**Hand-over: thruster for an underwater inspection vehicle**

The customer builds a small inspection vehicle for hulls, dams and fish pens. It steers with several canted propeller thrusters. They need an electric ducted thruster that their own staff can swap. This order is for the left-hand unit (anticlockwise ahead, seen from astern) with the short lead, 10,000 a year.

**What it must do**
- 30 N of thrust ahead, held continuously with the vehicle at rest; at least 20 N astern.
- No more than 150 W from 22.2 V nominal. The vehicle's reversible three-wire controller has no position input.
- Sea water up to 30 °C, IP68, 200 m deep, with sand and loose fishing line about.
- 195 g complete with lead.
- Propeller replaceable with an ordinary hex key, without disturbing the motor.
- Factory cost: 30 euros.

**What it must fit**
- Round body at most 95 mm across, apart from the mounting points; at most 105 mm long overall.
- Frame seats for M3 screws, given as x, y and height in mm from the centre line at the outlet plane: (-52.2, -29.4, 28.7) and (-13.9, 47.9, 49.0). Both screws lie in the x-z direction, 30° off level, with the frame on the low, -x side.
- A third M3 screw, level and tangential, at radius 44.6, height 12.5 and 298° (anticlockwise from +x, seen from the inlet).
- The vehicle's socket is on the -x side, 200 mm along the cable route. It has an M13 x 0.75 internal thread round a tube of 8 H8 bore and 9.4 outside, and takes three 1.2 mm pins on a 3.4 mm circle, keyed. The live side is the socket.

**Design reasoning**

Heights are in mm above the outlet plane; angles run anticlockwise seen from the inlet.

**1. What 30 N asks of the propeller**

The hardest case is full thrust with the vehicle at rest. A duct 84 mm across leaves room for a 77 mm propeller round a 40 mm hub, a swept area of 34 cm². Ideal power is T^1.5 / √(4ρA) = 164 / 3.74 = 44 W. I expect about half the shaft power to become useful, so I design for 0.3 N m on the propeller at 2,800 rpm, about 90 W.

- A 75 mm duct raises the ideal power to 53 W. Shaft power then goes to about 110 W. Even if the smaller propeller turns faster at less torque, some 40 W are lost in the copper, and nothing is left of the 150 W.
- The full 95 mm saves about 16% of ideal power but adds plastic all round, and mass is already the tightest target.

**2. Let the sea in**

A sealed motor needs a shaft seal. At 20 bar the water pushes a 3.95 mm shaft with 2 MPa x 12.3 mm² = 25 N, nearly doubling the bearing load, and sand wears the lip. A magnetic coupling avoids the seal but needs a second set of magnets. I flood the motor and keep the water from what carries current: the winding and its joints lie in epoxy, the end of the lead in polyurethane resin. This also cools the copper and saves a seal against the 30 euros.

**3. Put the motor inside the hub, magnets outside**

For a given length, torque grows with the square of the gap's radius. With magnets outside, the gap lies at about 14.5 mm; with an inner rotor it would be near 9 mm, so the same torque needs 2.6 times the length or a gearbox. Direct drive wins.

- Stator: 40 laminations of 0.35 mm, 28 across, 14 long. Nine teeth, twelve magnets, 24 turns of 0.475 wire a tooth.
- Gap: 0.9 mm from steel to magnet, of which 0.45 is water.
- Flux ring: S355, 1.5 mm wall. The magnets give about 1.3 T x 1.5/2.4 x 25/30 = 0.68 T on average; half a pole, 3.8 mm, gathers into 1.5 mm at 1.7 T, short of saturation.

| | Needed | Given |
|---|---|---|
| Torque | 0.31 N m with bearing friction | 0.32 rated, 0.36 peak |
| Current at 0.036 N m/A | 8.6 A | 8.9 A rated |
| Voltage at 2,800 rpm | 11.2 V back-EMF + 6.2 V resistance | 22.2 V; the rest serves commutation |

Input is 91 W of shaft power, 8.6² x 0.72 = 53 W of copper loss and about 2 W in the lead: 146 W, before iron and controller losses. The motor constants are estimates still to be tested.

**4. Two wet bushes carry everything**

Ball bearings for sea water would take a large bite from 30 euros, and grit jams them. Two flanged polymer bushes sit at the ends of one tube, 37.6 mm between centres, with 0.07 mm running play.

Ahead, the end plate presses a stainless washer on the lower flange: 30 N / 37 mm² = 0.8 MPa at 0.9 m/s. Astern, the shaft's head pulls and a collar presses a second washer on the upper flange. The washers turn with the rotor and lead friction heat into the water.

Drive torque never enters the shaft. It runs from ring and magnets through the end plate and two screws into the propeller.

**5. No unlike metals touching**

An aluminium end plate would join steel ring, stainless shaft and screws into a cell. Glass-filled PPS keeps them apart, and moulding it round the shaft keeps the ring's seat true. The motor base is also PPS-GF40, moulded rather than machined from metal because of the cost aim. Its stator seat and bore are then turned and reamed in one chucking.

**6. A propeller that works both ways**

Three blades with a pitch of 108 mm have lens sections alike at both edges, for thrust astern. PBT-GF30 keeps them stiff. The tips clear the duct by about 1 mm. The hub centres on the end plate by six ribs, and two M3 screws reach it through the tail, so a 2.5 mm key changes it.

A skirt on the base dips 2 mm into the hub with 0.5 mm of gap, to hinder sand and line. Vents flush the rotor, and drains empty the tail.

**7. Duct, struts and slanted mounts in one moulding**

PC-ABS, moulded. The bore is narrowest at height 48 and opens both ways, so the mould parts there. Three struts hold the pod. The cable strut is slit where it meets the wall; even if the two slim ones took all of the 0.36 N m in bending, that is 180 N mm / 8.7 mm³ = 21 MPa each, against a yield of some 50 MPa; fatigue under reversals is still to be tested.

At 0.25 N m above the lock nut's drag, an M3 screw clamps with about 420 N, 14 MPa under a 7 mm washer and far above the thrust. The third screw lies 3.2 mm from the duct's wall, too near for that washer: its 5.5 mm head must bear on the ear directly, at half the torque, 210 N / 16 mm² = 13 MPa (somewhat more on the ear's round edge). PC-ABS creeps under such pressure, so the clamp left after a long soak at 30 °C must be measured before release. The three mounting holes are drilled in a jig, which spares cores in awkward directions.

Three screws in the cap's wells clamp cap, pod and motor base together. This saves a second set of fasteners, but taking the cap off also frees the motor.

**8. Getting a finished lead into the duct**

The motor and plug are joined and potted before they meet the duct, and a 17.4 mm plug passes no sensible hole. So it goes out between the struts, and the 4.8 mm lead drops through a 5.3 mm notch in the rim and hooks up into the cable strut, where ribs 4.0 mm apart grip it. The price is an interrupted inlet rim.

At the motor the lead passes an O-ring squeezed by 23%, and 6 mm of jacket are bonded behind it. About 240 mm hang free. The plug's O-ring is squeezed by 27% in the socket.

**9. How each family is made at 10,000 a year**

- Moulded: duct, cap, propeller, base, end plate, plug insert, plug body, sleeve.
- Stamped: laminations, from self-bonding strip.
- Headed, then ground: shaft. Turned: flux ring, contacts.
- Bought: magnets, bushes, DIN washers and collar, screws, inserts, O-rings, wire, resins, lead.

**10. Order of assembly**

1. Make the lead and plug.
2. Mould the end plate on the shaft; set its inserts; glue ring and magnets; cast the resin and balance.
3. Bond, coat and wind the stator; test it.
4. Set the base's inserts, glue the stator on, join the lead, cast both resins, press in the bushes.
5. Fit the rotor, washers and collar; set 0.2 mm of end play.
6. Pass the plug out between the struts, push the motor up into the pod, hook in the lead.
7. Fit the cap, then the propeller.

For service the propeller comes off first. With the cap off, a key reaches the collar's set screw and the rotor slides out.

**11. Check against the brief**

The model that follows is still 20 g too heavy, and the duct's mould can't be released until the mass is settled.

| Target | Verdict |
|---|---|
| 30 N ahead, continuous | To be tested; estimated winding rise 50 K, to 80 °C in water of 30 °C |
| 20 N astern | To be tested; estimate about 25 N |
| 150 W at 22.2 V | To be tested; 146 W calculated, which leaves 4 W for iron and controller losses, still to be worked out; if they need more, winding or propeller must change |
| Three-wire controller, no position input | Met: three phases, no sensor |
| Left hand | Met: the blades' inlet-side edges lead when it turns anticlockwise seen from astern |
| 195 g | Missed: fixed parts 128 + rotor 69 + plug 9 + cable 9 = about 215 g |
| 95 mm across | Met: 84, below 86 over local pads |
| 105 mm long | Met: 92.5 from the lug's heel to the cap's tip |
| Frame seats and socket | Met as drawn: both bosses end on their seats, the third hole is at radius 44.6, height 12.5 and 298°, and the plug has an M13 x 0.75 sleeve, a 7.97 mm nose and three keyed 1.2 mm pins on a 3.4 mm circle; but the lug's heel reaches 15 mm past its seat, and the frame's room there is to be checked |
| 200 mm cable route | Met: about 240 |
| IP68, 200 m | To be tested at 20 bar |
| Sand and line | To be tested, with bush wear |
| Propeller change | Met: one key, motor untouched |
| Swap by the customer's staff | Three M3 screws and the plug's sleeve free it; tool access at the frame is to be checked with the buyer |
| 30 euros at 10,000 a year | Not costed; flooding, plain bushes, mouldings and standard hardware serve it, but quotes for parts and moulds must confirm it before release |

The extra mass is the price of a motor meant to hold 30 N. The duct's wall is 2.7 mm at its thickest, as 3.3 mm would add 7 g; its stiffness and filling are still to be proved. With the rims at 1.3 mm and the mould's taper to keep, only a gram or two more could go there, so the buyer must be asked whether the vehicle can carry the 20 g. The motor also depends on water: in air, 57 W into 14 g of copper heats it by about 10 K a second, so it must not run loaded on deck; the buyer must be asked whether the controller can prevent that.

design.py (build123d, millimetres) builds the pieces and their assembly, and ends with product, the parts list, where each made piece names the folder of its shop programs. Its other words: bodies: what moves as one, the first standing still; joins: how the copies of a body hold; joints: a tree, each at 0 in the pose drawn; cables: drawn only; order: each copy with the way it comes from, and how far; show: about six seconds of the product at work; stands: false if it is held, hung or bolted down; mounted: what a wall, door or bench holds; part_of: the larger machine; in_place: wound, tied or threaded where it sits; carries: the load of its use; yearly: how many are made in a year; spec: the ratings, loads, sizes and flows of such a product; drives: what moves each axis. Part 1 of 2:

FILE: design.py
"""Flooded outer-rotor thruster of an underwater inspection vehicle, left hand, with its short lead."""

import functools
from math import cos, radians, sin, tan

from build123d import *


# Duct, cap, propeller and motor base share one datum: the centre line, at the duct's outlet rim.
DRAFT, RIB_DRAFT = 0.8, 0.6
POD_WALL, CAP_WALL, HUB_WALL, FLOOR = 2, 1.8, 1.4, 2

# Duct
DUCT_R, DUCT_LENGTH, WAIST_Z, THROAT_R = 41.9, 61, 48, 39.2
INLET_R, OUTLET_R, RIM_WALL = 41.6, 41.2, 1.3
MID_WALL_R, FOIL_DRAFT = 40.5, 0.7
POD_R, POD_FOOT_Z, SEAM_R, SEAM_Z = 20, 53.5, 17.4, 69
SLIM_STRUTS, CABLE_STRUT = (60, 300), 180
STRUT_POD_Z, STRUT_WALL_Z, STRUT_BLEND = 68, 58.8, 0.7
SLIM_NOSE, SLIM_TAPER, SLIM_TAIL_ROOT, SLIM_TAIL_DROP, SLIM_TAIL_TAPER = 2.2, 1.2, 2.5, 2.6, 15
CABLE_STRUT_WIDTH, CABLE_STRUT_EDGE = 7.6, 0.8
CHANNEL_WIDTH, CHANNEL_ROOF = 5, 1.8
GRIPS, GRIP_D, GRIP_GAP, GRIP_LEAD_IN = (26, 34), 1.6, 4, 2.5  # two pairs of ribs that pinch the lead
KEEPER, POT_PLAY = 1.2, 0.25  # the rib in front of the lead's seal, and the pod's room round the potted well
NOTCH_FROM, NOTCH_TO = 4.1, 9.4
LEAD_HOLE_Z, NOTCH_FOOT_Z = 53.1, 42.5
DECK, DECK_HOLE, DRAIN_D, DRAIN_CIRCLE_R = 2, 10.2, 3, 11
CUP_BORE, CUP_D, CUP_FLOOR_Z, CUP_TIE = 8.7, 11, 60, 8

# Mounts: the vehicle's screws enter the bosses of lug and upper ear one way, slanted, and draw them flat against its frame.
# These two take a 7 mm washer and a lock nut at 0.25 N m: 420 N, 14 MPa on the plastic.
# The lower ear has no room for a washer and takes a bare 5.5 mm head at half the torque: 210 N, 13 MPa
MOUNT_SLANT, MOUNT_PLATE, MOUNT_EYE_R, MOUNT_BOSS_R, MOUNT_HOLE = 30, 2.4, 5.3, 4.3, 3.2  # clearance for M3
MOUNT_MOUTH_D, MOUNT_MOUTH_ANGLE = 4.6, 31.5  # a cored lead-in for drill and screw; the flat face round it bears
LUG_EYE, LUG_BOSS_LENGTH, LUG_BOSS_SKIRT = (-46.8, -29.4, 31.8), 6.2, 2.7
LUG_HEADING, LUG_POINT, LUG_FLANKS, LUG_BLENDS = 55.5, 23, (44, 45), (8, 25)
LUG_ROOT = [(-22, -11.5, 2), (-22, -18, 3), (-11, -38, 1), (-3.1, -38, 1)]  # corners with their radii
LUG_PLATE = 3.1
LUG_POCKET = [(4.5, 4), (-5.2, -19), (-6.3, -38), (-30, -38), (-30, 10), (4.5, 10)]
HEEL_LENGTH, HEEL_EDGE, LOBE_FROM, LOBE_TO, LOBE_R = 21.5, 1.3, -22, -32, 6
LUG_PAD_ANGLE, LUG_PAD_FROM, LUG_PAD_TO = 212, -17.2, 7.2
UPPER_EAR_EYE, UPPER_EAR_BOSS_LENGTH, UPPER_EAR_ROOT = (-7, 47.9, 53), 8, (9, 6.3)
EAR_WEB_LENGTH, EAR_WEB_THICK, EAR_WEB_DROP = 6.5, 2.2, 0.8
LOWER_EAR_ANGLE, LOWER_EAR_EYE, LOWER_EAR_R, LOWER_EAR_THICK = 298, (44.6, 12.5), 4.3, 4.2
LOWER_EAR_TOP_Z, LOWER_EAR_FOOT_Z, LOWER_EAR_EDGE = 28, 6, 1.7
PANEL_PROUD, PANEL_FOOT_Z, PANEL_TOP_WIDTH, PANEL_FOOT_WIDTH = 0.2, 23, 12, 9.6

# Cap
CAP_TIP_Z, CAP_TIP_R, CAP_SLOPE = 88, 1, 18
WELL_CIRCLE_R, WELLS, WELL_D, WELL_EDGE = 12, 3, 8.2, 0.3
WELL_FLARE, WELL_BORE, WELL_NECK, WELL_BOSS_D, WELL_TUBE_D, WELL_FLOOR = 4, 6.1, 6.6, 10.4, 8.4, 1.5
AIR_SLOT, AIR_SLOT_TOP_Z, AIR_SLOT_WELL = 2, 79, 120  # lets the air out of the dome into one well, so that the upper bearing lies in water
M3, M3_CLEAR = 3, 3.4
RIM_GAP = 0.2  # cap and base stand off the pod's rims, so that the screws clamp through the cups alone
CAP_Z = SEAM_Z + RIM_GAP

# Propeller
PROPELLER_R, BLADES, PITCH = 38.5, 3, 108
HUB_R, HUB_RIM_Z, HUB_SEAM_Z, HUB_SEAM_STEP, HUB_DRAFT = 19.85, 49.5, 41, 0.1, 0.8
HUB_BORE_DRAFT = 0.6  # the bore passes over the coated flux ring
TAIL_Z, TAIL_TIP_Z = 22, 4
ROOT_R, ROOT_LEAD, ROOT_TRAIL, ROOT_LEAD_Z = 19, 157, 195, 40.2
TIP_LEAD, TIP_TRAIL, TIP_LEAD_Z, TIP_CORNER = 178, 191.5, 29, 2.5
BLADE_EDGE, ROOT_THICK, TIP_THICK = 1.1, 3, 1.7  # measured along the axis
ROOT_BLEND, ROOT_FLARE = 3, 3.2
HUB_RIBS, HUB_RIB_WIDTH, HUB_RIB_PLAY = 6, 1.2, 0.08  # they centre the hub on the end plate and end below the flux ring
TAIL_DRAIN_D, TAIL_DRAIN_CIRCLE_R = 2, 3.3
DRIVE_CIRCLE_R, DRIVE_WELL_D, DRIVE_BOSS_D, DRIVE_FLOOR = 9.5, 6.2, 8.8, 2
VENT_BORE, VENT_BOSS_D, VENT_SPIGOT_D, VENT_SPIGOT_LENGTH = 3.8, 7.2, 5.75, 2

# Motor base
FLANGE_R, FLANGE_Z = 18.7, 50.5
SPIGOT_R, SPIGOT_BORE_R, SPIGOT_TOP_Z = 17.85, 15.8, 56.5
SKIRT_R, SKIRT_BORE_R, SKIRT_Z = 17.9, 16.2, 47.5
TUBE_TOP_Z, TUBE_TOP_D, TUBE_SHOULDER_D, STATOR_SEAT_D, TUBE_END_Z = 69.5, 9.6, 12, 9.95, 27.4
BOSS_D, BASE_RIB, INSERT_D, INSERT_LENGTH = 8.4, 1.4, 4, 5
POT_END_X, POT_WIDTH, POT_WALL, POT_TOP_Z, FILL_X, FILL_D = -17.3, 7.7, 0.9, 63.5, -12, 3
LEAD_D = 4.8
LEAD_END_X, LEAD_END_Z = -9.3, 59
# The lead enters the well through a closed bore and an O-ring, squeezed by 23%, which also dams the resin; 6 mm of jacket are bonded behind it.
LEAD_SEAL_BORE, LEAD_SEAL_CORD, GLAND_D, GLAND_DEPTH, GLAND_LIP, GLAND_LIP_BORE = 4.5, 1.5, 7.1, 2, 0.8, 5.2
# Each phase's joint has a shrink sleeve, and a hole of its own in the floor.
CORE_D, CORE_BEND, SPLICE_D, SPLICE_LENGTH, SPLICE_HOLE, SPLICE_CIRCLE_R, SPLICE_STEP = 1.3, 3.6, 1.8, 4, 2, 7.25, 22
STAR_R, STAR_Z = 12.7, 49

# Stator, size 2814: nine teeth, 24 turns of 0.475 wire on each, in star
TEETH, STATOR_D, STATOR_BORE, LAMINATION, LAMINATIONS, STACK_TOP_Z = 9, 28, 10, 0.35, 40, 44.8
TOOTH_WIDTH, TOOTH_ROOT, TOOTH_NECK, SHOE_R, SLOT_MOUTH, SLOT_CORNER = 3.2, 6.6, 12.5, 13.1, 1.8, 0.3
TAB_WIDTH, TAB_R, TAB_CORNER, KEYWAY_PLAY = 1.5, 4.3, 0.2, 0.1  # a tab in the bore runs in a keyway of the base's tube
COIL_FROM, COIL_TO, COIL_GAP, WIRE_D = 6.9, 12.3, 0.3, 0.475
INSULATION, INSULATION_FROM, RESIN_SKIN = 0.15, 6.2, 0.2  # both cover the teeth's faces
STACK = LAMINATIONS * LAMINATION
STACK_Z = STACK_TOP_Z - STACK / 2

# Rotor: the moulded end plate keeps ring, shaft and screws apart, so that no two unlike metals touch in the sea
MAGNETS, MAGNET_THICK, MAGNET_LENGTH, MAGNET_ARC, MAGNET_SKIN, BOND = 12, 1.5, 15, 25, 0.1, 0.02
RING_D, RING_BORE, RING_LAP, RING_LIP, RING_GLUE = 35.8, 32.8, 3, 1, 0.06
PLATE_Z, PLATE_D, PLATE_VENT, PLATE_BOSS_D, PLATE_HUB_D, PLATE_HUB_DROP = 21, 35.4, 6, 8, 8.6, 4
FINGER_WIDTH, FINGER_LENGTH = 1.15, 5  # they space the magnets and take their torque
SHAFT_D, SHAFT_SEAT_D, SHAFT_SEAT_LENGTH, SHAFT_LENGTH = 3.95, 4.25, 8.5, 59.5  # the seat is knurled
SHAFT_HEAD_D, SHAFT_HEAD = 6, 1.4  # takes the reverse thrust
FLAT_DEPTH, FLAT_LENGTH, CHAMFER = 0.4, 3.4, 0.3
# The bushes are drawn as sold; pressing them in closes the bore to 4.02, which leaves the shaft 0.07 of play.
BUSH_BORE, BUSH_D, BUSH_LENGTH, BUSH_FLANGE_D, BUSH_FLANGE, BUSH_OVERSIZE = 4.06, 5.5, 6, 9.5, 0.75, 0.04
# The stainless thrust washers turn with end plate and collar, run on the bushes' flanges and lead their heat to the water.
WASHER_BORE, WASHER_D, WASHER, END_PLAY = 4.1, 8, 0.5, 0.2  # DIN 988
COLLAR_BORE, COLLAR_D, COLLAR_LENGTH, SET_SCREW_D, SET_SCREW_LENGTH = 4, 8, 5, 2.5, 3  # DIN 705 A
MAGNET_Z, MAGNET_R = STACK_Z - MAGNET_LENGTH / 2, RING_BORE / 2 - MAGNET_THICK
RING_Z, RING_LENGTH, ROTOR_BORE_R = MAGNET_Z - RING_LAP, RING_LAP + MAGNET_LENGTH + RING_LIP, MAGNET_R - MAGNET_SKIN
LOWER_WASHER_Z, UPPER_WASHER_Z = TUBE_END_Z - BUSH_FLANGE - WASHER, TUBE_TOP_Z + BUSH_FLANGE
SHAFT_Z, COLLAR_Z = PLATE_Z - PLATE_HUB_DROP, UPPER_WASHER_Z + WASHER + END_PLAY
COLLAR_MID_Z = COLLAR_Z + COLLAR_LENGTH / 2

# Plug: lengths along its axis from the body's front face
PLUG_D, PLUG_BARREL, PLUG_CONE, PLUG_LENGTH, PLUG_EDGE = 17.4, 10.5, 18, 30, 0.6
RELIEF_ROOT_D, RELIEF_END_D, RELIEF_CORE_D = 9.6, 7.6, 6
RELIEF_FIRST_SLOT, RELIEF_SLOT_PITCH, RELIEF_SLOTS, RELIEF_SLOT, RELIEF_WEB = 18.7, 2.9, 4, 1.3, 2
SLEEVE_FROM, GRIP_TO, SLEEVE_TO, FLUTES, FLUTE_D, FLUTE_DEPTH = 0.3, 11.5, 18, 48, 0.8, 0.25
SLEEVE_THREAD, SLEEVE_PITCH, SLEEVE_RUN_OUT = 13, 0.75, 1  # M13 x 0.75, into the vehicle's socket, with 1.1 of wall under its root
SLEEVE_LIP_TO, SLEEVE_LIP_BORE, SLEEVE_BORE, SLEEVE_FLOAT, SLEEVE_BLEND = 3, 8.4, 9.6, 1.2, 0.5
NOSE_D, NOSE_TO = 7.97, 25
STEM_D, STEM_BACK, STEM_BORE, KEY_GROOVES, KEY_GROOVE, KEY_GROOVE_DEPTH = 8.2, 9, 5.8, (3, 6.5), 1.5, 0.25
SHOULDER_D, SHOULDER_FROM, SHOULDER_TO = 9.45, SLEEVE_LIP_TO + SLEEVE_FLOAT, 11.5
BLOCK_FROM, BLOCK_TO, SHROUD_BORE, KEY_WIDTH, KEY_HEIGHT = 8.5, 16, 6, 1, 0.7
PINS, PIN_CIRCLE_R, PIN_D, PIN_LENGTH, PIN_HOLE, CONTACT_HOLE = 3, 1.7, 1.2, 8.5, 1.3, 2
CONTACT_D, CONTACT_LENGTH, CONTACT_STOP, SOLDER_CUP_D, SOLDER_CUP_DEPTH = 1.9, 8, 13, 1.1, 3  # the body slides in its hole
BARB_D, BARB_BACK, BARB_FLANK, BARB_LAND, BARB_RAMP = 2.05, 2.5, 0.1, 0.5, 0.4  # one barb grips the insert where its wall is thick, and keeps the resin off the pins
# The socket's tube, 8 H8 in the bore and 9.4 outside, enters the sleeve up to the shoulder and squeezes the O-ring by 27%.
ORING_BORE, ORING_CORD, SEAL_GROOVE_D, SEAL_GROOVE, SEAL_Z = 6.5, 1, 6.55, 1.4, 14.2
JACKET_END = -3

LIFT = 4.5
PLUG_AT, PLUG_HEADING = (-92.5, -17.5, PLUG_D / 2), 5
LEAD_LOOP = [(-52, -1.5, 53), (-59, -5, 48), (-65, -12.5, 43), (-72, -33, 35), (-78, -57, 27), (-84, -69, 23), (-100, -83, 15),
             (-122, -88.5, 8), (-143, -78, 4), (-151.5, -64, 3), (-147.5, -48, 4), (-137, -33, 6)]


def polar(r, angle, z=0):
    return Vector(r * cos(radians(angle)), r * sin(radians(angle)), z)


def lean(length, angle=DRAFT):
    return length * tan(radians(angle))


def upright(angle):
    """The plane through the centre line at that angle: x outward, y up."""
    return Plane(origin=(0, 0, 0), x_dir=polar(1, angle), z_dir=polar(1, angle - 90))


def across(angle, r=0):
    """The plane square to the radius at that angle: x anticlockwise, y up."""
    return Plane(origin=polar(r, angle), x_dir=polar(1, angle + 90), z_dir=polar(1, angle))


MOUNT_WAY = Vector(-cos(radians(MOUNT_SLANT)), 0, -sin(radians(MOUNT_SLANT)))
LUG_PLANE = Plane(origin=LUG_EYE, x_dir=(0, -1, 0), z_dir=MOUNT_WAY)
UPPER_EAR_PLANE = Plane(origin=UPPER_EAR_EYE, x_dir=(0, -1, 0), z_dir=MOUNT_WAY)
LOWER_EAR_PLANE = upright(LOWER_EAR_ANGLE).shift_origin(polar(LOWER_EAR_EYE[0], LOWER_EAR_ANGLE, LOWER_EAR_EYE[1]))
MOUNT_HOLES = [(LUG_PLANE.offset(LUG_BOSS_LENGTH), LUG_BOSS_LENGTH), (UPPER_EAR_PLANE.offset(UPPER_EAR_BOSS_LENGTH), UPPER_EAR_BOSS_LENGTH),
               (LOWER_EAR_PLANE.offset(LOWER_EAR_THICK / 2), LOWER_EAR_THICK)]
UP = (Align.CENTER, Align.CENTER, Align.MIN)


def turned(*outline):
    """A body of revolution about z from its (radius, z) corners."""
    with BuildPart() as body:
        with BuildSketch(Plane.XZ):
            Polygon(*outline, align=None)
        revolve(axis=Axis.Z)
    return body.part


def post(d, z0, z1, draft=DRAFT):
    """A round post or core pin, d across at z0, that narrows toward z1; a negative draft widens it."""
    return turned((0, z0), (d / 2, z0), (d / 2 - lean(abs(z1 - z0), draft), z1), (0, z1))


def tube(bore, d, z0, z1):
    return turned((bore / 2, z0), (d / 2, z0), (d / 2, z1), (bore / 2, z1))


def wire_way(path, d):
    with BuildPart() as way:
        with BuildSketch(Plane(origin=path @ 0, z_dir=path % 0)):
            Circle(d / 2)
        sweep(path=path)
    return way.part


# ---------------------------------------------------------------- duct


def strut_top(r):
    return STRUT_POD_Z + (STRUT_WALL_Z - STRUT_POD_Z) * (r - SEAM_R) / (THROAT_R - SEAM_R)


def strut_foot(r):
    return POD_FOOT_Z + (WAIST_Z - POD_FOOT_Z) * (r - POD_R) / (THROAT_R - POD_R)


def bell_mouth(z):
    return THROAT_R + (INLET_R - RIM_WALL - THROAT_R) * (z - WAIST_Z) / (DUCT_LENGTH - RIM_WALL / 2 - WAIST_Z)


def duct_outline(proud=0):
    """The foil's outside, rims and opening bore, and the top and foot of the pod."""
    top, low = DUCT_LENGTH - RIM_WALL / 2, RIM_WALL / 2
    waist = (DUCT_R + proud, WAIST_Z)
    with BuildPart() as outline:
        with BuildSketch(Plane.XZ):
            with BuildLine():
                TangentArc(waist, (INLET_R + proud, top), tangent=(-lean(1, FOIL_DRAFT), 1))
                ThreePointArc((INLET_R + proud, top), (INLET_R - RIM_WALL / 2, DUCT_LENGTH), (INLET_R - RIM_WALL, top))
                Polyline((INLET_R - RIM_WALL, top), (POD_R + 5, SEAM_Z), (0, SEAM_Z), (0, POD_FOOT_Z), (POD_R, POD_FOOT_Z), (THROAT_R, WAIST_Z), (OUTLET_R - RIM_WALL, low))
                ThreePointArc((OUTLET_R - RIM_WALL, low), (OUTLET_R - RIM_WALL / 2, 0), (OUTLET_R + proud, low))
                TangentArc(waist, (OUTLET_R + proud, low), tangent=(-lean(1, FOIL_DRAFT), -1))
            make_face()
        revolve(axis=Axis.Z)
    return outline.part


def lug_pad_prism():
    """The strip of wall between the waist and the lug's face."""
    with BuildPart() as prism:
        with BuildSketch(across(LUG_PAD_ANGLE, 30)):
            Polygon((LUG_PAD_FROM + lean(WAIST_Z), 0), (LUG_PAD_TO - lean(WAIST_Z), 0), (LUG_PAD_TO, WAIST_Z), (LUG_PAD_FROM, WAIST_Z), align=None)
        extrude(amount=35)
        split(bisect_by=LUG_PLANE, keep=Keep.BOTTOM)
    return prism.part


def lug_corners():
    """The corners of the lug's face, each with its radius."""
    apex = polar(MOUNT_EYE_R / sin(radians(LUG_POINT / 2)), LUG_HEADING)
    far, near = (apex - polar(length, LUG_HEADING + side * LUG_POINT / 2) for side, length in zip((-1, 1), LUG_FLANKS))
    return [(apex.X, apex.Y, MOUNT_EYE_R), (far.X, far.Y, LUG_BLENDS[0]), *LUG_ROOT, (near.X, near.Y, LUG_BLENDS[1])]


def lug():
    """A slanted plate with an eye and a boss, and a cheek with a round heel that lies against the vehicle's frame."""
    with BuildPart() as part:
        with BuildSketch() as outline:
            Polygon(*[corner[:2] for corner in lug_corners()], align=None)
            for x, y, r in lug_corners():
                fillet(outline.vertices().sort_by_distance((x, y))[0], r)
        extrude(amount=HEEL_LENGTH + 1)
        with BuildSketch(Plane.YZ) as lobe:
            Polygon((10, -1), (10, MOUNT_PLATE), (0, MOUNT_PLATE), (LOBE_FROM, HEEL_LENGTH), (LOBE_TO, HEEL_LENGTH), (LOBE_TO, -1), align=None)
            fillet([v for v in lobe.vertices() if v.Y > 0 and v.X < 5], LOBE_R)
        extrude(amount=30, both=True, mode=Mode.INTERSECT)
        fillet([edge for edge in part.edges(Select.NEW) if (edge @ 0.5).Z > 1], HEEL_EDGE)
        with BuildSketch(Plane.XY.offset(LUG_PLATE)):
            Polygon(*LUG_POCKET, align=None)
        extrude(amount=HEEL_LENGTH, mode=Mode.SUBTRACT)
        # The boss has a level underside
        for depth, r, stretch in ((MOUNT_PLATE - 0.2, MOUNT_BOSS_R, LUG_BOSS_SKIRT), (LUG_BOSS_LENGTH, MOUNT_BOSS_R - 0.15, 0.3)):
            with BuildSketch(Plane.XY.offset(depth)):
                with Locations((0, -stretch / 2)):
                    SlotCenterToCenter(stretch, 2 * r, rotation=90)
        loft(ruled=True)
    return part.part.moved(LUG_PLANE.location)


def upper_ear():
    reach, half = UPPER_EAR_ROOT
    with BuildPart() as part:
        with BuildSketch():
            with BuildLine():
                ThreePointArc(polar(MOUNT_EYE_R, 96), (-MOUNT_EYE_R, 0), polar(MOUNT_EYE_R, -96))
                Polyline(polar(MOUNT_EYE_R, -96), (reach, -half), (reach, half), polar(MOUNT_EYE_R, 96))
            make_face()
        extrude(amount=MOUNT_PLATE)
        fillet(part.edges().group_by(Axis.Z)[-1].sort_by(Axis.X)[:3], 0.7)
        Cylinder(MOUNT_BOSS_R, UPPER_EAR_BOSS_LENGTH, align=UP)
        fillet(part.edges().sort_by(Axis.Z)[-1], 0.4)
    return part.part.moved(UPPER_EAR_PLANE.location)


def upper_ear_web():
    """A level web from the upper ear's boss to the wall."""
    x, y, z = UPPER_EAR_EYE
    with BuildPart() as web:
        with BuildSketch(Plane.YZ.offset(x - 0.5)):
            with Locations((y - 1.5, z - EAR_WEB_DROP)):
                Rectangle(10, EAR_WEB_THICK, align=(Align.MAX, Align.MAX))
        extrude(amount=-EAR_WEB_LENGTH, taper=DRAFT)
    return web.part


def lower_ear():
    eye, root = Vector(*LOWER_EAR_EYE), THROAT_R
    with BuildPart() as part:
        with BuildSketch(upright(LOWER_EAR_ANGLE)):
            with BuildLine():
                nose = CenterArc(eye, LOWER_EAR_R, -75, 85)
                TangentArc(nose @ 1, (root, LOWER_EAR_TOP_Z + 2), tangent=nose % 1)
                TangentArc(nose @ 0, (root, LOWER_EAR_FOOT_Z), tangent=-(nose % 0))
                Line((root, LOWER_EAR_FOOT_Z), (root, LOWER_EAR_TOP_Z + 2))
            make_face()
        extrude(amount=LOWER_EAR_THICK / 2, both=True)
        fillet(part.edges().filter_by(GeomType.CIRCLE), LOWER_EAR_EDGE)
    return part.part


def outer_fittings():
    """Lug, ears and the pads above them, cut off in the middle of the wall."""
    with BuildPart() as pad:
        add(post(2 * DUCT_R, WAIST_Z, 0, -DRAFT))
        add(lug_pad_prism(), mode=Mode.INTERSECT)
    with BuildPart() as panel:
        with BuildSketch(across(SLIM_STRUTS[1], MID_WALL_R)):
            Polygon((-PANEL_FOOT_WIDTH / 2, PANEL_FOOT_Z), (PANEL_FOOT_WIDTH / 2, PANEL_FOOT_Z), (PANEL_TOP_WIDTH / 2, WAIST_Z - 1), (-PANEL_TOP_WIDTH / 2, WAIST_Z - 1), align=None)
        extrude(amount=5)
        add(duct_outline(PANEL_PROUD), mode=Mode.INTERSECT)
    inside = post(2 * MID_WALL_R, -10, SEAM_Z, 0)
    return [fitting - inside for fitting in (pad.part, panel.part, lug(), upper_ear() + upper_ear_web(), lower_ear())]


def mount_mouths():
    depth = (MOUNT_MOUTH_D / 2 - 0.3) / lean(1, MOUNT_MOUTH_ANGLE)
    return [turned((0, 0), (MOUNT_MOUTH_D / 2, 0), (0.3, -depth), (0, -depth)).moved(end.location) for end, _ in MOUNT_HOLES[:2]]


def slim_strut(angle):
    """A round-nosed blade that thickens toward its foot, drawn deeper than the strut."""
    with BuildPart() as strut:
        for r in (SEAM_R - 2, DUCT_R):
            nose, half = Vector(0, strut_top(r) - SLIM_NOSE / 2), SLIM_NOSE / 2
            right, left = nose + polar(half, SLIM_TAPER), nose + polar(half, 180 - SLIM_TAPER)
            with BuildSketch(across(angle, r)):
                with BuildLine():
                    ThreePointArc(right, nose + polar(half, 90), left)
                    Polyline(left, left + polar(19, 270 - SLIM_TAPER), right + polar(19, 270 + SLIM_TAPER), right)
                make_face()
        loft(ruled=True)
    return strut.part


def strut_tail(angle):
    """The trailing edge under a slim strut."""
    with BuildPart() as tail:
        for r in (FLANGE_R + 0.6, MID_WALL_R):
            with BuildSketch(across(angle, r)):
                with Locations((0, strut_foot(r) + 0.3)):
                    Trapezoid(SLIM_TAIL_ROOT, SLIM_TAIL_DROP, 90 - SLIM_TAIL_TAPER, rotation=180, align=(Align.CENTER, Align.MIN))
        loft(ruled=True)
    return tail.part


def under_struts():
    """All that lies below the struts' widest line."""
    return turned((0, -40), (200, -40), (200, WAIST_Z), (THROAT_R, WAIST_Z), (POD_R, POD_FOOT_Z), (0, POD_FOOT_Z))


def strut_bar(width, edge, below_top, r0, r1):
    """A drafted bar along the cable strut, with rounded upper edges, deeper than the strut."""
    with BuildPart() as bar:
        for r in (r0, r1):
            top = strut_top(r) - below_top
            with BuildSketch(across(CABLE_STRUT, r)) as section:
                Polygon((-width / 2 - lean(20), top - 20), (width / 2 + lean(20), top - 20), (width / 2, top), (-width / 2, top), align=None)
                fillet(section.vertices().group_by(Axis.Y)[-1], edge)
        loft(ruled=True)
    return bar.part


def pod():
    """The pod's outside, with its curve carried on past foot and seam."""
    with BuildPart() as body:
        with BuildSketch(Plane.XZ):
            with BuildLine():
                side = TangentArc((POD_R, POD_FOOT_Z), (SEAM_R, SEAM_Z), tangent=(-lean(1, FOIL_DRAFT), 1), mode=Mode.PRIVATE)
                low, high = (side.arc_center + (end - side.arc_center).rotate(Axis.Z, turn) for end, turn in ((side @ 0, -15), (side @ 1, 5)))
                ThreePointArc(low, side @ 0.5, high)
                Polyline(high, (0, high.Y), (0, low.Y), low)
            make_face()
        revolve(axis=Axis.Z)
    return body.part


def grip_rib(r):
    """An upright rib in the lead's channel: its full size lies at the lead's height, and its foot is a lead-in."""
    foot, lead, top = strut_foot(r) - 0.3, strut_foot(r) + LEAD_D + 1, strut_top(r)
    knee = foot + GRIP_LEAD_IN
    return turned((0, foot), (0.1, foot), (GRIP_D / 2 - lean(lead - knee, RIB_DRAFT), knee), (GRIP_D / 2 + lean(top - lead, RIB_DRAFT), top), (0, top))


@functools.cache
def pod_room():
    """The inside of the pod round its three screw cups, the pocket that clocks the motor by its well, and the lead's channel."""
    with BuildPart() as room:
        with BuildSketch(Plane.XZ):
            with BuildLine():
                wall = TangentArc((POD_R - POD_WALL, POD_FOOT_Z), (SEAM_R - POD_WALL + 0.5, SEAM_Z - DECK), tangent=(-lean(1), 1))
                Polyline(wall @ 1, (0, SEAM_Z - DECK), (0, POD_FOOT_Z), wall @ 0)
            make_face()
        revolve(axis=Axis.Z)
        with PolarLocations(WELL_CIRCLE_R, WELLS):
            add(post(CUP_D, CUP_FLOOR_Z - DECK, SEAM_Z, -DRAFT), mode=Mode.SUBTRACT)
        with BuildSketch(Plane.XY.offset(CUP_FLOOR_Z - DECK)):
            with PolarLocations(WELL_CIRCLE_R + 4, WELLS):
                Rectangle(8, CUP_TIE)
        extrude(amount=SEAM_Z - CUP_FLOOR_Z, taper=-DRAFT, mode=Mode.SUBTRACT)
        channel = strut_bar(CHANNEL_WIDTH, CHANNEL_WIDTH / 2 - 0.4, CHANNEL_ROOF, SEAM_R - 2.5, THROAT_R - 0.2)
        add((channel - under_struts()).split(Plane.XY.offset(SEAM_Z - DECK - 0.5), Keep.BOTTOM))
        with BuildSketch(Plane.XY.offset(LEAD_END_Z + LEAD_D / 2 + 0.1)):
            with Locations((POT_END_X - POT_PLAY - KEEPER / 2, 0)):
                Rectangle(KEEPER, CABLE_STRUT_WIDTH)
        extrude(amount=SEAM_Z - SPIGOT_TOP_Z, taper=-DRAFT, mode=Mode.SUBTRACT)
        add(pot_block(-POT_PLAY, POT_TOP_Z + 2 * POT_PLAY, POD_FOOT_Z))
        for r in GRIPS:
            with Locations(*[polar(r, CABLE_STRUT) + Vector(0, side * (GRIP_GAP + GRIP_D) / 2) for side in (-1, 1)]):
                add(grip_rib(r), mode=Mode.SUBTRACT)
    return room.part


def lead_slot(length=8):
    """The hooked slot by which the lead drops past the rim and rises into its strut, with half a millimetre to spare all the way."""
    half, turn = CHANNEL_WIDTH / 2 + 0.2, NOTCH_FOOT_Z + NOTCH_TO - NOTCH_FROM
    with BuildPart() as slot:
        with BuildSketch(across(CABLE_STRUT, THROAT_R - 2)) as hook:
            with BuildLine():
                ThreePointArc((half, LEAD_HOLE_Z), (0, LEAD_HOLE_Z + half), (-half, LEAD_HOLE_Z))
                Polyline((-half, LEAD_HOLE_Z), (-half, turn), (-NOTCH_FROM, turn), (-NOTCH_FROM, DUCT_LENGTH + 2),
                         (-NOTCH_TO - 0.2, DUCT_LENGTH + 2), (-NOTCH_TO, NOTCH_FOOT_Z), (half, NOTCH_FOOT_Z), (half, LEAD_HOLE_Z))
            make_face()
            fillet(hook.vertices().group_by(Axis.Y)[0], 2.5)
        extrude(amount=length)
    return slot.part


def cup_bores():
    with BuildPart() as bores:
        with PolarLocations(WELL_CIRCLE_R, WELLS):
            add(post(CUP_BORE, CUP_FLOOR_Z, SEAM_Z, -DRAFT))
    return bores.part


@functools.cache
def duct_moulding():
    """The duct before its three mounting holes are drilled."""
    with BuildPart() as duct:
        add([pod(), turned((bell_mouth(-1), -1), (DUCT_R + 3, -1), (DUCT_R + 3, SEAM_Z), (bell_mouth(SEAM_Z), SEAM_Z))])
        for strut in (strut_bar(CABLE_STRUT_WIDTH, CABLE_STRUT_EDGE, 0, SEAM_R - 2, DUCT_R), *map(slim_strut, SLIM_STRUTS)):
            add(strut)
            fillet(duct.edges(Select.NEW), STRUT_BLEND)
        add(duct_outline(), mode=Mode.INTERSECT)
        for angle in SLIM_STRUTS:
            add(strut_tail(angle))
        for fitting in outer_fittings():
            add(fitting)
        add(mount_mouths(), mode=Mode.SUBTRACT)
        add(pod_room(), mode=Mode.SUBTRACT)
        add(lead_slot(), mode=Mode.SUBTRACT)
        add(cup_bores(), mode=Mode.SUBTRACT)
        with BuildSketch(Plane.XY.offset(CUP_FLOOR_Z)):
            with PolarLocations(WELL_CIRCLE_R, WELLS):
                Circle(M3_CLEAR / 2)
        with BuildSketch(Plane.XY.offset(SEAM_Z)):
            Circle(DECK_HOLE / 2)
            with Locations(*[polar(DRAIN_CIRCLE_R, angle) for angle in SLIM_STRUTS]):
                Circle(DRAIN_D / 2)
        extrude(amount=-DECK, mode=Mode.SUBTRACT)
    return duct.part


def make_duct():
    with BuildPart() as duct:
        add(duct_moulding())
        for entry, length in MOUNT_HOLES:
            with BuildSketch(entry):
                Circle(MOUNT_HOLE / 2)
            extrude(amount=-length, mode=Mode.SUBTRACT)
    return duct.part


# ---------------------------------------------------------------- cap


def dome(wall):
    """The cap's pointed dome, less a wall."""
    with BuildPart() as body:
        with BuildSketch(Plane.XZ):
            with BuildLine():
                side = TangentArc((SEAM_R - wall, CAP_Z), (CAP_TIP_R / 2, CAP_TIP_Z - wall - 0.2), tangent=(-lean(1, CAP_SLOPE), 1))
                tip = TangentArc((0, CAP_TIP_Z - wall), side @ 1, tangent=(1, 0))
                Polyline(tip @ 0, (0, CAP_Z), side @ 0)
            make_face()
        revolve(axis=Axis.Z)
    return body.part


@functools.cache
def cap_room():
    with BuildPart() as room:
        add(dome(CAP_WALL))
        with PolarLocations(WELL_CIRCLE_R, WELLS):
            add(post(WELL_BOSS_D, CAP_Z, CAP_TIP_Z, -DRAFT), mode=Mode.SUBTRACT)
    return room.part


def well():
    floor = CUP_FLOOR_Z + WELL_FLOOR
    return turned((0, CUP_FLOOR_Z), (M3_CLEAR / 2, CUP_FLOOR_Z), (M3_CLEAR / 2, floor), (WELL_BORE / 2, floor),
                  (WELL_NECK / 2, SEAM_Z), (WELL_D / 2, SEAM_Z + WELL_FLARE), (WELL_D / 2 + lean(CAP_TIP_Z - SEAM_Z - WELL_FLARE), CAP_TIP_Z), (0, CAP_TIP_Z))


def air_slot():
    """A slot up the inner wall of one well."""
    with BuildPart() as slot:
        with BuildSketch(Plane.XY.offset(CUP_FLOOR_Z).rotated((0, 0, AIR_SLOT_WELL))):
            with Locations((WELL_CIRCLE_R - WELL_BORE / 2 + 0.3, 0)):
                Rectangle(3.4, AIR_SLOT, align=(Align.MAX, Align.CENTER))
        extrude(amount=AIR_SLOT_TOP_Z - CUP_FLOOR_Z, taper=RIB_DRAFT)
    return slot.part


@functools.cache
def make_cap():
    with BuildPart() as cap:
        add(dome(0))
        with PolarLocations(WELL_CIRCLE_R, WELLS):
            add(well(), mode=Mode.SUBTRACT)
        fillet([edge for edge in cap.edges(Select.NEW) if edge.geom_type == GeomType.BSPLINE], WELL_EDGE)
        add(cap_room(), mode=Mode.SUBTRACT)
        nose = post(WELL_TUBE_D, CUP_FLOOR_Z, CAP_Z, -DRAFT)
        with PolarLocations(WELL_CIRCLE_R, WELLS):
            add(nose.chamfer(CHAMFER, None, nose.edges().sort_by(Axis.Z)[:1]))
            add(well() & post(WELL_BOSS_D, CUP_FLOOR_Z, CAP_Z), mode=Mode.SUBTRACT)
        add(air_slot(), mode=Mode.SUBTRACT)
    return cap.part


# ---------------------------------------------------------------- propeller

BLADE_STATIONS = (-0.04, 0.15, 0.5, 0.85, 1.04)
BLADE_ANGLES = [k * 360 / BLADES for k in range(BLADES)]


def blade_line(f):
    """Root and tip of the blade's middle surface, f of the way from the leading to the trailing edge."""
    root, tip = f * (ROOT_TRAIL - ROOT_LEAD), f * (TIP_TRAIL - TIP_LEAD)
    return (polar(ROOT_R, ROOT_LEAD + root, ROOT_LEAD_Z - PITCH * root / 360), polar(PROPELLER_R, TIP_LEAD + tip, TIP_LEAD_Z - PITCH * tip / 360))


def quad(*corners):
    return Face(Wire.make_polygon(corners))


def blade():
    """Lens sections, alike at both edges, so that it pulls as well astern as ahead; they flare into the hub."""
    sections = []
    for f in BLADE_STATIONS:
        root, tip = blade_line(f)
        tip += (tip - root) * 0.05
        a, b = (Vector(0, 0, (BLADE_EDGE + (thick - BLADE_EDGE) * 4 * f * (1 - f)) / 2) for thick in (ROOT_THICK, TIP_THICK))
        flare = Vector(0, 0, ROOT_FLARE * (0.25 + 3 * f * (1 - f)))
        faces = []
        for side in (-1, 1):
            start, end = root + a * side, tip + b * side
            blend = (end - start).normalized() * ROOT_BLEND
            faces += [Edge.make_bezier(start + flare * side, start + blend * 0.2, start + blend), Edge.make_line(start + blend, end)]
        sections.append(Face(Wire([*faces, Edge.make_line(tip - b, tip + b), Edge.make_line(root + a + flare, root - a - flare)])))
    (lead_root, lead_tip), (trail_root, trail_tip) = ([(p.X, p.Y) for p in blade_line(f)] for f in (0, 1))
    with BuildPart() as part:
        loft(sections)
        with BuildSketch() as plan:
            with BuildLine():
                Polyline(lead_tip, lead_root, (0, 0), trail_root, trail_tip)
                RadiusArc(trail_tip, lead_tip, PROPELLER_R)
            make_face()
            fillet(plan.vertices().sort_by_distance((0, 0, 0))[-2:], TIP_CORNER)
        extrude(amount=HUB_RIM_Z, mode=Mode.INTERSECT)
    return part.part


@functools.cache
def over_blades():
    """The three wedges between the blades' middle surfaces and the hub's seam."""
    sections = []
    for f in (-0.1, 0.15, 0.5, 0.85, 1.1):
        root, tip = blade_line(f)
        root, tip = root - (tip - root) * 0.01, tip + (tip - root) * 0.15
        rise = polar(2.4 * (f - 0.5), TIP_TRAIL + 90, HUB_RIM_Z - TIP_LEAD_Z)
        sections.append(quad(root, tip, tip + rise, root + rise))
    wedge = Solid.make_loft([section.outer_wire() for section in sections])
    return [wedge.rotate(Axis.Z, angle) for angle in BLADE_ANGLES]


def hub_body(top_r, top_z, tip_z, draft=HUB_DRAFT):
    """A drafted barrel that closes in a rounded tail."""
    r = top_r - lean(top_z - TAIL_Z, draft)
    with BuildPart() as body:
        with BuildSketch(Plane.XZ):
            with BuildLine():
                tail = Bezier((r, TAIL_Z), (r - 0.1, TAIL_Z - 0.5 * (TAIL_Z - tip_z)), (0.55 * r, tip_z), (0, tip_z))
                Polyline(tail @ 1, (0, top_z), (top_r, top_z), tail @ 0)
            make_face()
        revolve(axis=Axis.Z)
    return body.part


@functools.cache
def hub_room():
    """The inside of the hub, round its ribs, screw bosses and vent tubes."""
    foot = TAIL_Z - 6
    seat = PLATE_D / 2 + HUB_RIB_PLAY - lean(RING_Z - foot, HUB_DRAFT)
    with BuildPart() as room:
        add(hub_body(HUB_R - HUB_WALL, HUB_RIM_Z, TAIL_TIP_Z + HUB_WALL, HUB_BORE_DRAFT))
        for k in range(HUB_RIBS):
            with BuildSketch(Plane.XY.offset(foot).rotated((0, 0, 30 + k * 360 / HUB_RIBS))):
                with Locations((seat + 1, 0)):
                    Rectangle(2, HUB_RIB_WIDTH + 0.2)
            extrude(amount=RING_Z - foot - 0.3, taper=HUB_DRAFT, mode=Mode.SUBTRACT)
        with PolarLocations(DRIVE_CIRCLE_R, 2):
            add(post(DRIVE_BOSS_D, PLATE_Z, 0, -DRAFT), mode=Mode.SUBTRACT)
        with PolarLocations(DRIVE_CIRCLE_R, 2, start_angle=90):
            add(turned((0, 0), (VENT_BOSS_D / 2 + lean(PLATE_Z), 0), (VENT_BOSS_D / 2, PLATE_Z), (VENT_SPIGOT_D / 2, PLATE_Z),
                       (VENT_SPIGOT_D / 2, PLATE_Z + VENT_SPIGOT_LENGTH - CHAMFER), (VENT_SPIGOT_D / 2 - CHAMFER, PLATE_Z + VENT_SPIGOT_LENGTH),
                       (0, PLATE_Z + VENT_SPIGOT_LENGTH)), mode=Mode.SUBTRACT)
    return room.part


def tail_drains():
    return [post(TAIL_DRAIN_D, TAIL_TIP_Z + 2 * HUB_WALL, 0, -DRAFT).moved(Location(polar(TAIL_DRAIN_CIRCLE_R, angle))) for angle in (90, 270)]


@functools.cache
def make_propeller():
    mouth = post(2 * HUB_R, HUB_RIM_Z, TAIL_Z, -HUB_DRAFT)
    seam_r = HUB_R + lean(HUB_RIM_Z - HUB_SEAM_Z, HUB_DRAFT) - HUB_SEAM_STEP
    with BuildPart() as propeller:
        add(mouth.fillet(0.6, mouth.edges().sort_by(Axis.Z)[-1:]).split(Plane.XY.offset(HUB_SEAM_Z)))
        add(hub_body(seam_r, HUB_SEAM_Z, TAIL_TIP_Z))
        for wedge in over_blades():
            add(wedge & mouth.split(Plane.XY.offset(HUB_SEAM_Z), Keep.BOTTOM))
        with PolarLocations(0, BLADES):
            add(blade())
        add(hub_room(), mode=Mode.SUBTRACT)
        with PolarLocations(DRIVE_CIRCLE_R, 2):
            add(post(DRIVE_WELL_D, PLATE_Z - DRIVE_FLOOR, 0, -DRAFT), mode=Mode.SUBTRACT)
            add(post(M3_CLEAR, PLATE_Z, PLATE_Z - DRIVE_FLOOR, 0), mode=Mode.SUBTRACT)
        with PolarLocations(DRIVE_CIRCLE_R, 2, start_angle=90):
            add(post(VENT_BORE, PLATE_Z + VENT_SPIGOT_LENGTH, 0, -DRAFT), mode=Mode.SUBTRACT)
        add(tail_drains(), mode=Mode.SUBTRACT)
    return propeller.part


# ---------------------------------------------------------------- motor, fixed side

FLOOR_Z, BOSS_TOP_Z = FLANGE_Z + FLOOR, CUP_FLOOR_Z - DECK
SPLICES = [polar(SPLICE_CIRCLE_R, CABLE_STRUT + k * SPLICE_STEP, FLOOR_Z - SPLICE_LENGTH) for k in (-1, 0, 1)]
LEAD_ENTRY = across(CABLE_STRUT, -POT_END_X).shift_origin((POT_END_X, 0, LEAD_END_Z))


def pot_block(wall, top=POT_TOP_Z, foot=FLOOR_Z):
    """The well in which the lead ends: its outside, with a wall its inside, with a negative one its room in the pod."""
    end = POT_END_X + (GLAND_DEPTH + GLAND_LIP if wall > 0 else wall)
    with BuildPart() as block:
        with BuildSketch(Plane.XY.offset(top)):
            with Locations((end / 2, 0)):
                RectangleRounded(-end, POT_WIDTH + 2 * (POT_WALL - wall), 1.5 - wall)
        extrude(amount=foot - top, taper=RIB_DRAFT if wall > 0 else -RIB_DRAFT)
    return block.part


def gland(length=2):
    """The O-ring's seat in the well's end wall and the lead's bore behind it, carried on outward by a length."""
    r, lip, end = GLAND_D / 2, GLAND_LIP_BORE / 2, -GLAND_DEPTH - GLAND_LIP - 0.2
    return turned((0, end), (lip, end), (lip, -GLAND_DEPTH), (r, -GLAND_DEPTH), (r, -CHAMFER), (r + CHAMFER / 2, 0), (r + CHAMFER / 2, length), (0, length)).moved(LEAD_ENTRY.location)


def floor_holes():
    """One for each splice, and one by which the stator's resin is filled in."""
    with BuildPart() as holes:
        with BuildSketch(Plane.XY.offset(FLANGE_Z)):
            with Locations(*[(splice.X, splice.Y) for splice in SPLICES]):
                Circle(SPLICE_HOLE / 2)
            with Locations((FILL_X, 0)):
                Circle(FILL_D / 2)
        extrude(amount=FLOOR)
    return holes.part


def bearing_tube():
    """The tube above the floor, without its bore."""
    r = TUBE_TOP_D / 2
    return turned((0, TUBE_TOP_Z), (r - CHAMFER / 2, TUBE_TOP_Z), (r, TUBE_TOP_Z - CHAMFER), (r + lean(TUBE_TOP_Z - FLOOR_Z), FLOOR_Z), (0, FLOOR_Z))


def keyway():
    with BuildPart() as way:
        with BuildSketch(Plane.XY.offset(STACK_TOP_Z)):
            with Locations(polar(TAB_R - KEYWAY_PLAY, CABLE_STRUT)):
                Rectangle(2, TAB_WIDTH + KEYWAY_PLAY, align=(Align.MAX, Align.CENTER))
        extrude(amount=TUBE_END_Z - 1 - STACK_TOP_Z, taper=-RIB_DRAFT)
    return way.part


@functools.cache
def base_moulding(seat_d=STATOR_SEAT_D, end_z=TUBE_END_Z, seat_draft=0):
    """The base without its bore."""
    with BuildPart() as base:
        add(turned((0, end_z), (seat_d / 2 - CHAMFER, end_z), (seat_d / 2, end_z + CHAMFER), (seat_d / 2 + lean(STACK_TOP_Z - end_z, seat_draft), STACK_TOP_Z),
                   (TUBE_SHOULDER_D / 2, STACK_TOP_Z), (TUBE_SHOULDER_D / 2 + lean(FLANGE_Z - STACK_TOP_Z), FLANGE_Z),
                   (SKIRT_BORE_R - lean(3), FLANGE_Z), (SKIRT_BORE_R, SKIRT_Z), (SKIRT_R, SKIRT_Z), (SKIRT_R + lean(3), FLANGE_Z),
                   (FLANGE_R, FLANGE_Z), (FLANGE_R - lean(3), POD_FOOT_Z - RIM_GAP), (SPIGOT_R, POD_FOOT_Z - RIM_GAP),
                   (SPIGOT_R - 0.15, SPIGOT_TOP_Z - 0.5), (SPIGOT_R - 0.6, SPIGOT_TOP_Z),
                   (SPIGOT_BORE_R, SPIGOT_TOP_Z), (SPIGOT_BORE_R - lean(4), FLOOR_Z), (0, FLOOR_Z)))
        add(pot_block(0))
        add(pot_block(POT_WALL), mode=Mode.SUBTRACT)
        add(bearing_tube())
        with BuildSketch(Plane.XY.offset(SPIGOT_TOP_Z)):
            with PolarLocations(WELL_CIRCLE_R + 2.5, WELLS):
                Rectangle(3.4, BOSS_D - 3)
            with PolarLocations(WELL_CIRCLE_R / 2, WELLS):
                Rectangle(5, BASE_RIB)
            with Locations(*[Pos(polar(10.2, angle)) * Rot(0, 0, angle) for angle in SLIM_STRUTS]):
                Rectangle(12, BASE_RIB)
        extrude(amount=FLOOR_Z - SPIGOT_TOP_Z, taper=-DRAFT)
        with PolarLocations(WELL_CIRCLE_R, WELLS):
            add(post(BOSS_D, BOSS_TOP_Z, FLOOR_Z, -DRAFT))
            add(post(INSERT_D, BOSS_TOP_Z, FLOOR_Z - 0.5, 0), mode=Mode.SUBTRACT)
        for room in (gland(), floor_holes(), keyway()):
            add(room, mode=Mode.SUBTRACT)
    return base.part


@functools.cache
def make_motor_base():
    with BuildPart() as base:
        add(base_moulding())
        add(turned((0, TUBE_END_Z), (BUSH_D / 2 + CHAMFER, TUBE_END_Z), (BUSH_D / 2, TUBE_END_Z + CHAMFER), (BUSH_D / 2, TUBE_TOP_Z - CHAMFER),
                   (BUSH_D / 2 + CHAMFER, TUBE_TOP_Z), (0, TUBE_TOP_Z)), mode=Mode.SUBTRACT)
    return base.part


TOOTH_ANGLES = [CABLE_STRUT + k * 360 / TEETH for k in range(TEETH)]
STAR = upright(TOOTH_ANGLES[6]).shift_origin(polar(STAR_R, TOOTH_ANGLES[6], STAR_Z)).offset(-SPLICE_LENGTH / 2)
SPLICE_PLACES = [*map(Pos, SPLICES), STAR.location]


def slot_outline():
    """Corners of the slot that lies on +x, from its mouth round to its mouth."""
    half = 180 / TEETH
    side = [Vector(x, TOOTH_WIDTH / 2).rotate(Axis.Z, -half) for x in (TOOTH_NECK, TOOTH_ROOT)]
    lower = [(STATOR_D / 2 + 0.8, -SLOT_MOUTH / 2), (SHOE_R, -SLOT_MOUTH / 2), *[(p.X, p.Y) for p in side]]
    return lower + [(x, -y) for x, y in reversed(lower)]


def winding_slot(lining=0):
    with BuildSketch() as slot:
        Polygon(*slot_outline(), align=None)
        fillet(slot.vertices(), SLOT_CORNER)
        if lining:
            offset(amount=-lining)
    return slot.sketch


def make_lamination(thick=LAMINATION):
    slot = winding_slot()
    with BuildPart() as lamination:
        with BuildSketch():
            Circle(STATOR_D / 2)
            Circle(STATOR_BORE / 2, mode=Mode.SUBTRACT)
            with Locations(polar(TAB_R, CABLE_STRUT)):
                RectangleRounded(1.5, TAB_WIDTH, TAB_CORNER, align=(Align.MAX, Align.CENTER))
            with PolarLocations(0, TEETH):
                add(slot, mode=Mode.SUBTRACT)
        extrude(amount=thick)
    return lamination.part


def insulated_teeth():
    slot = winding_slot(INSULATION)
    with BuildPart() as teeth:
        with BuildSketch(Plane.XY.offset(STACK_Z)):
            Circle(STATOR_D / 2 + INSULATION)
            Circle(INSULATION_FROM, mode=Mode.SUBTRACT)
            with PolarLocations(0, TEETH):
                add(slot, mode=Mode.SUBTRACT)
        extrude(amount=STACK / 2 + INSULATION, both=True)
    return teeth.part


def make_slot_insulation():
    """The fused epoxy skin on the pack: in its slots, on its ends and over the faces of its teeth."""
    with BuildPart() as skin:
        add(insulated_teeth())
        with Locations((0, 0, STACK_TOP_Z - STACK)):
            add(make_lamination(STACK), mode=Mode.SUBTRACT)
    return skin.part


def coil_build(x):
    """How deep the turns lie on the tooth at that distance from the axis."""
    return x * tan(radians(180 / TEETH)) - COIL_GAP - TOOTH_WIDTH / 2


def coil_end(tooth, x):
    return polar(x, TOOTH_ANGLES[tooth % TEETH], STACK_TOP_Z + coil_build(x))


def star_wire(tooth):
    """From the finish of a phase's last coil to the star point."""
    return Edge.make_line(coil_end(tooth, COIL_TO - 0.5) - Vector(0, 0, WIRE_D), STAR.offset(SPLICE_LENGTH / 2).origin)


@functools.cache
def make_coil():
    with BuildPart() as coil:
        for x in (COIL_FROM, COIL_TO):
            with BuildSketch(Plane.YZ.offset(x)):
                RectangleRounded(TOOTH_WIDTH + 2 * coil_build(x), STACK + 2 * coil_build(x), coil_build(x) + 0.3)
        loft(ruled=True)
        Box(STATOR_D, TOOTH_WIDTH + 2 * INSULATION, STACK + 2 * INSULATION, mode=Mode.SUBTRACT)
    return coil.part


def make_splice():
    with BuildPart() as splice:
        Cylinder(SPLICE_D / 2, SPLICE_LENGTH, align=UP)
    return splice.part

def make_stator_resin():
    """Cast in a split cup that closes on the skirt and on the tube's end, and filled through the well's floor under vacuum."""
    skin, foot = STATOR_D / 2 + INSULATION + RESIN_SKIN, STACK_TOP_Z - STACK
    with BuildPart() as resin:
        add(turned((STATOR_SEAT_D / 2, TUBE_END_Z), (skin - 0.5, TUBE_END_Z), (skin, TUBE_END_Z + 0.5), (skin, SKIRT_Z - 0.5), (skin + 0.5, SKIRT_Z), (SKIRT_BORE_R, SKIRT_Z),
                   (SKIRT_BORE_R - lean(3), FLANGE_Z), (TUBE_SHOULDER_D / 2 + lean(FLANGE_Z - STACK_TOP_Z), FLANGE_Z), (TUBE_SHOULDER_D / 2, STACK_TOP_Z),
                   (STATOR_BORE / 2, STACK_TOP_Z), (STATOR_BORE / 2, foot), (STATOR_SEAT_D / 2, foot)))
        add([floor_holes(), keyway() & post(STATOR_D, TUBE_END_Z, foot, 0)])
        with Locations((0, 0, foot)):
            add(make_lamination(STACK), mode=Mode.SUBTRACT)
        add(insulated_teeth(), mode=Mode.SUBTRACT)
        with Locations(*[Pos(0, 0, STACK_Z) * Rot(0, 0, angle) for angle in TOOTH_ANGLES]):
            add(make_coil(), mode=Mode.SUBTRACT)
        for place in SPLICE_PLACES:
            add(make_splice().moved(place), mode=Mode.SUBTRACT)
        add(wire_way(star_wire(6), WIRE_D), mode=Mode.SUBTRACT)
    return resin.part


def core_path(splice):
    """A core of the lead from the end of the jacket down to its splice."""
    side = round(splice.Y / SPLICES[0].Y)
    start, end = Vector(LEAD_END_X, 0.75 * side, LEAD_END_Z + (-0.45 if side else 0.85)), splice + Vector(0, 0, SPLICE_LENGTH)
    bend = Edge.make_tangent_arc(start, (1, 0, 0), start + Vector(CORE_BEND, 1.6 * side, -CORE_BEND + 0.3 * abs(side)))
    reach = (end - bend @ 1).length / 3
    return Wire([bend, Edge.make_bezier(bend @ 1, bend @ 1 + (bend % 1) * reach, end + Vector(0, 0, reach), end)])


def make_lead_potting():
    with BuildPart() as potting:
        add(pot_block(POT_WALL))
        add(post(GLAND_LIP_BORE, -GLAND_DEPTH, -GLAND_DEPTH - 2 * GLAND_LIP, 0).moved(LEAD_ENTRY.location))
        add(bearing_tube(), mode=Mode.SUBTRACT)
        for place in SPLICES:
            add(wire_way(core_path(place), CORE_D), mode=Mode.SUBTRACT)
        with BuildSketch(LEAD_ENTRY):
            Circle(LEAD_D / 2)
        extrude(amount=POT_END_X - LEAD_END_X, mode=Mode.SUBTRACT)
    return potting.part


def make_insert():
    with BuildPart() as insert:
        add(tube(M3, INSERT_D, -INSERT_LENGTH, 0))
    return insert.part


def make_bush():
    r, end = (BUSH_D + BUSH_OVERSIZE) / 2, BUSH_FLANGE - BUSH_LENGTH
    with BuildPart() as bush:
        add(turned((BUSH_BORE / 2, BUSH_FLANGE), (BUSH_FLANGE_D / 2, BUSH_FLANGE), (BUSH_FLANGE_D / 2, 0), (r, 0), (r, end + CHAMFER), (r - CHAMFER / 2, end), (BUSH_BORE / 2, end)))
    return bush.part


def make_thrust_washer():
    with BuildPart() as washer:
        add(tube(WASHER_BORE, WASHER_D, 0, WASHER))
    return washer.part


# ---------------------------------------------------------------- motor, turning side


def shaft_head():
    r = SHAFT_HEAD_D / 2
    return [(0, -SHAFT_HEAD), (r - CHAMFER, -SHAFT_HEAD), (r, CHAMFER - SHAFT_HEAD), (r, -CHAMFER / 2), (r - CHAMFER / 2, 0)]


def make_shaft():
    """The flat stops short of the end, so that a slack set screw still keeps the collar on."""
    r, seat = SHAFT_D / 2, SHAFT_SEAT_D / 2
    with BuildPart() as shaft:
        add(turned(*shaft_head(), (seat, 0), (seat, SHAFT_SEAT_LENGTH - CHAMFER), (r, SHAFT_SEAT_LENGTH),
                   (r, SHAFT_LENGTH - CHAMFER), (r - CHAMFER, SHAFT_LENGTH), (0, SHAFT_LENGTH)))
        with Locations((r - FLAT_DEPTH, 0, COLLAR_MID_Z - SHAFT_Z)):
            Box(2, 2 * SHAFT_D, FLAT_LENGTH, align=(Align.MIN, Align.CENTER, Align.CENTER), mode=Mode.SUBTRACT)
    return shaft.part


def magnet_fingers():
    with BuildPart() as fingers:
        with BuildSketch(Plane.XY.offset(MAGNET_Z)):
            with PolarLocations(MAGNET_R, MAGNETS, start_angle=180 / MAGNETS):
                Rectangle(MAGNET_THICK - 0.15, FINGER_WIDTH, align=(Align.MIN, Align.CENTER))
        extrude(amount=FINGER_LENGTH, taper=DRAFT)
    return fingers.part


@functools.cache
def make_end_plate():
    """A cup moulded round the shaft's knurl: a spigot for the flux ring, a ledge and fingers for the magnets, two bosses for the propeller's screws."""
    r, spigot, hub, bore, floor = PLATE_D / 2, RING_BORE / 2 - RING_GLUE, PLATE_HUB_D / 2, SHAFT_SEAT_D / 2, PLATE_Z + FLOOR
    foot_r, seat_end = r - lean(RING_Z - PLATE_Z), SHAFT_Z + SHAFT_SEAT_LENGTH
    with BuildPart() as plate:
        add(turned((bore, SHAFT_Z), (hub - lean(PLATE_HUB_DROP), SHAFT_Z), (hub, PLATE_Z - CHAMFER), (hub + CHAMFER, PLATE_Z), (foot_r - 0.5, PLATE_Z), (foot_r, PLATE_Z + 0.5),
                   (r, RING_Z), (spigot, RING_Z), (spigot, MAGNET_Z - CHAMFER), (spigot - CHAMFER / 4, MAGNET_Z), (ROTOR_BORE_R, MAGNET_Z),
                   (ROTOR_BORE_R - lean(MAGNET_Z - floor), floor + 0.5), (ROTOR_BORE_R - 0.6, floor), (hub + 0.5, floor), (hub + lean(3), floor + 0.5), (hub, LOWER_WASHER_Z),
                   (SHAFT_D / 2, LOWER_WASHER_Z), (SHAFT_D / 2, seat_end), (bore, seat_end - CHAMFER)))
        add(magnet_fingers())
        with PolarLocations(DRIVE_CIRCLE_R, 2):
            add(post(PLATE_BOSS_D, floor, PLATE_Z + INSERT_LENGTH))
            add(post(INSERT_D, PLATE_Z, PLATE_Z + INSERT_LENGTH, 0), mode=Mode.SUBTRACT)
        with PolarLocations(DRIVE_CIRCLE_R, 2, start_angle=90):
            add(post(PLATE_VENT, PLATE_Z, floor, 0), mode=Mode.SUBTRACT)
    return plate.part


def make_flux_ring():
    r, bore = RING_D / 2, RING_BORE / 2
    with BuildPart() as ring:
        add(turned((bore + CHAMFER, 0), (r - CHAMFER, 0), (r, CHAMFER), (r, RING_LENGTH - CHAMFER), (r - CHAMFER, RING_LENGTH),
                   (bore + CHAMFER, RING_LENGTH), (bore, RING_LENGTH - CHAMFER), (bore, CHAMFER)))
    return ring.part


def make_magnet(bond=BOND):
    with BuildPart() as magnet:
        with BuildSketch(upright(-MAGNET_ARC / 2)):
            with Locations((MAGNET_R, 0)):
                Rectangle(MAGNET_THICK - bond, MAGNET_LENGTH, align=(Align.MIN, Align.MIN))
        revolve(axis=Axis.Z, revolution_arc=MAGNET_ARC)
    return magnet.part


def make_rotor_resin():
    """Cast round a plain PTFE mandrel that seals in the end plate's mouth: it skins the magnets, and covers the ring's bore up to its rim."""
    bore, top = RING_BORE / 2, RING_Z + RING_LENGTH
    with BuildPart() as resin:
        add(turned((ROTOR_BORE_R, MAGNET_Z), (bore, MAGNET_Z), (bore, top - CHAMFER), (bore + CHAMFER, top), (ROTOR_BORE_R + CHAMFER, top), (ROTOR_BORE_R, top - CHAMFER)))
        add(magnet_fingers(), mode=Mode.SUBTRACT)
        with Locations((0, 0, MAGNET_Z)), PolarLocations(0, MAGNETS):
            add(make_magnet(0), mode=Mode.SUBTRACT)
    return resin.part


def make_collar():
    with BuildPart() as collar:
        add(tube(COLLAR_BORE, COLLAR_D, 0, COLLAR_LENGTH))
        with BuildSketch(Plane.YZ):
            with Locations((0, COLLAR_LENGTH / 2)):
                Circle(SET_SCREW_D / 2)
        extrude(amount=COLLAR_D, mode=Mode.SUBTRACT)
    return collar.part


def socket_screw(head, d, length, key, key_depth):
    """A head outline above z = 0, a shank below it, and a hexagon socket."""
    with BuildPart() as screw:
        add(turned((0, -length), (d / 2 - 0.35, -length), (d / 2, -length + 0.35), (d / 2, 0), *head))
        with BuildSketch(Plane.XY.offset(head[-1][1])):
            RegularPolygon(key / 2, 6, major_radius=False)
        extrude(amount=-key_depth, mode=Mode.SUBTRACT)
    return screw.part


def make_cap_screw():
    return socket_screw([(2.85, 0), (2.85, 0.25), (2.6, 0.66), (2, 1.25), (1.2, 1.65), (0, 1.65)], M3, 8, 2, 1.1)


def make_propeller_screw():
    return socket_screw([(2.75, 0), (2.75, 2.7), (2.5, 3), (0, 3)], M3, 6, 2.5, 1.6)
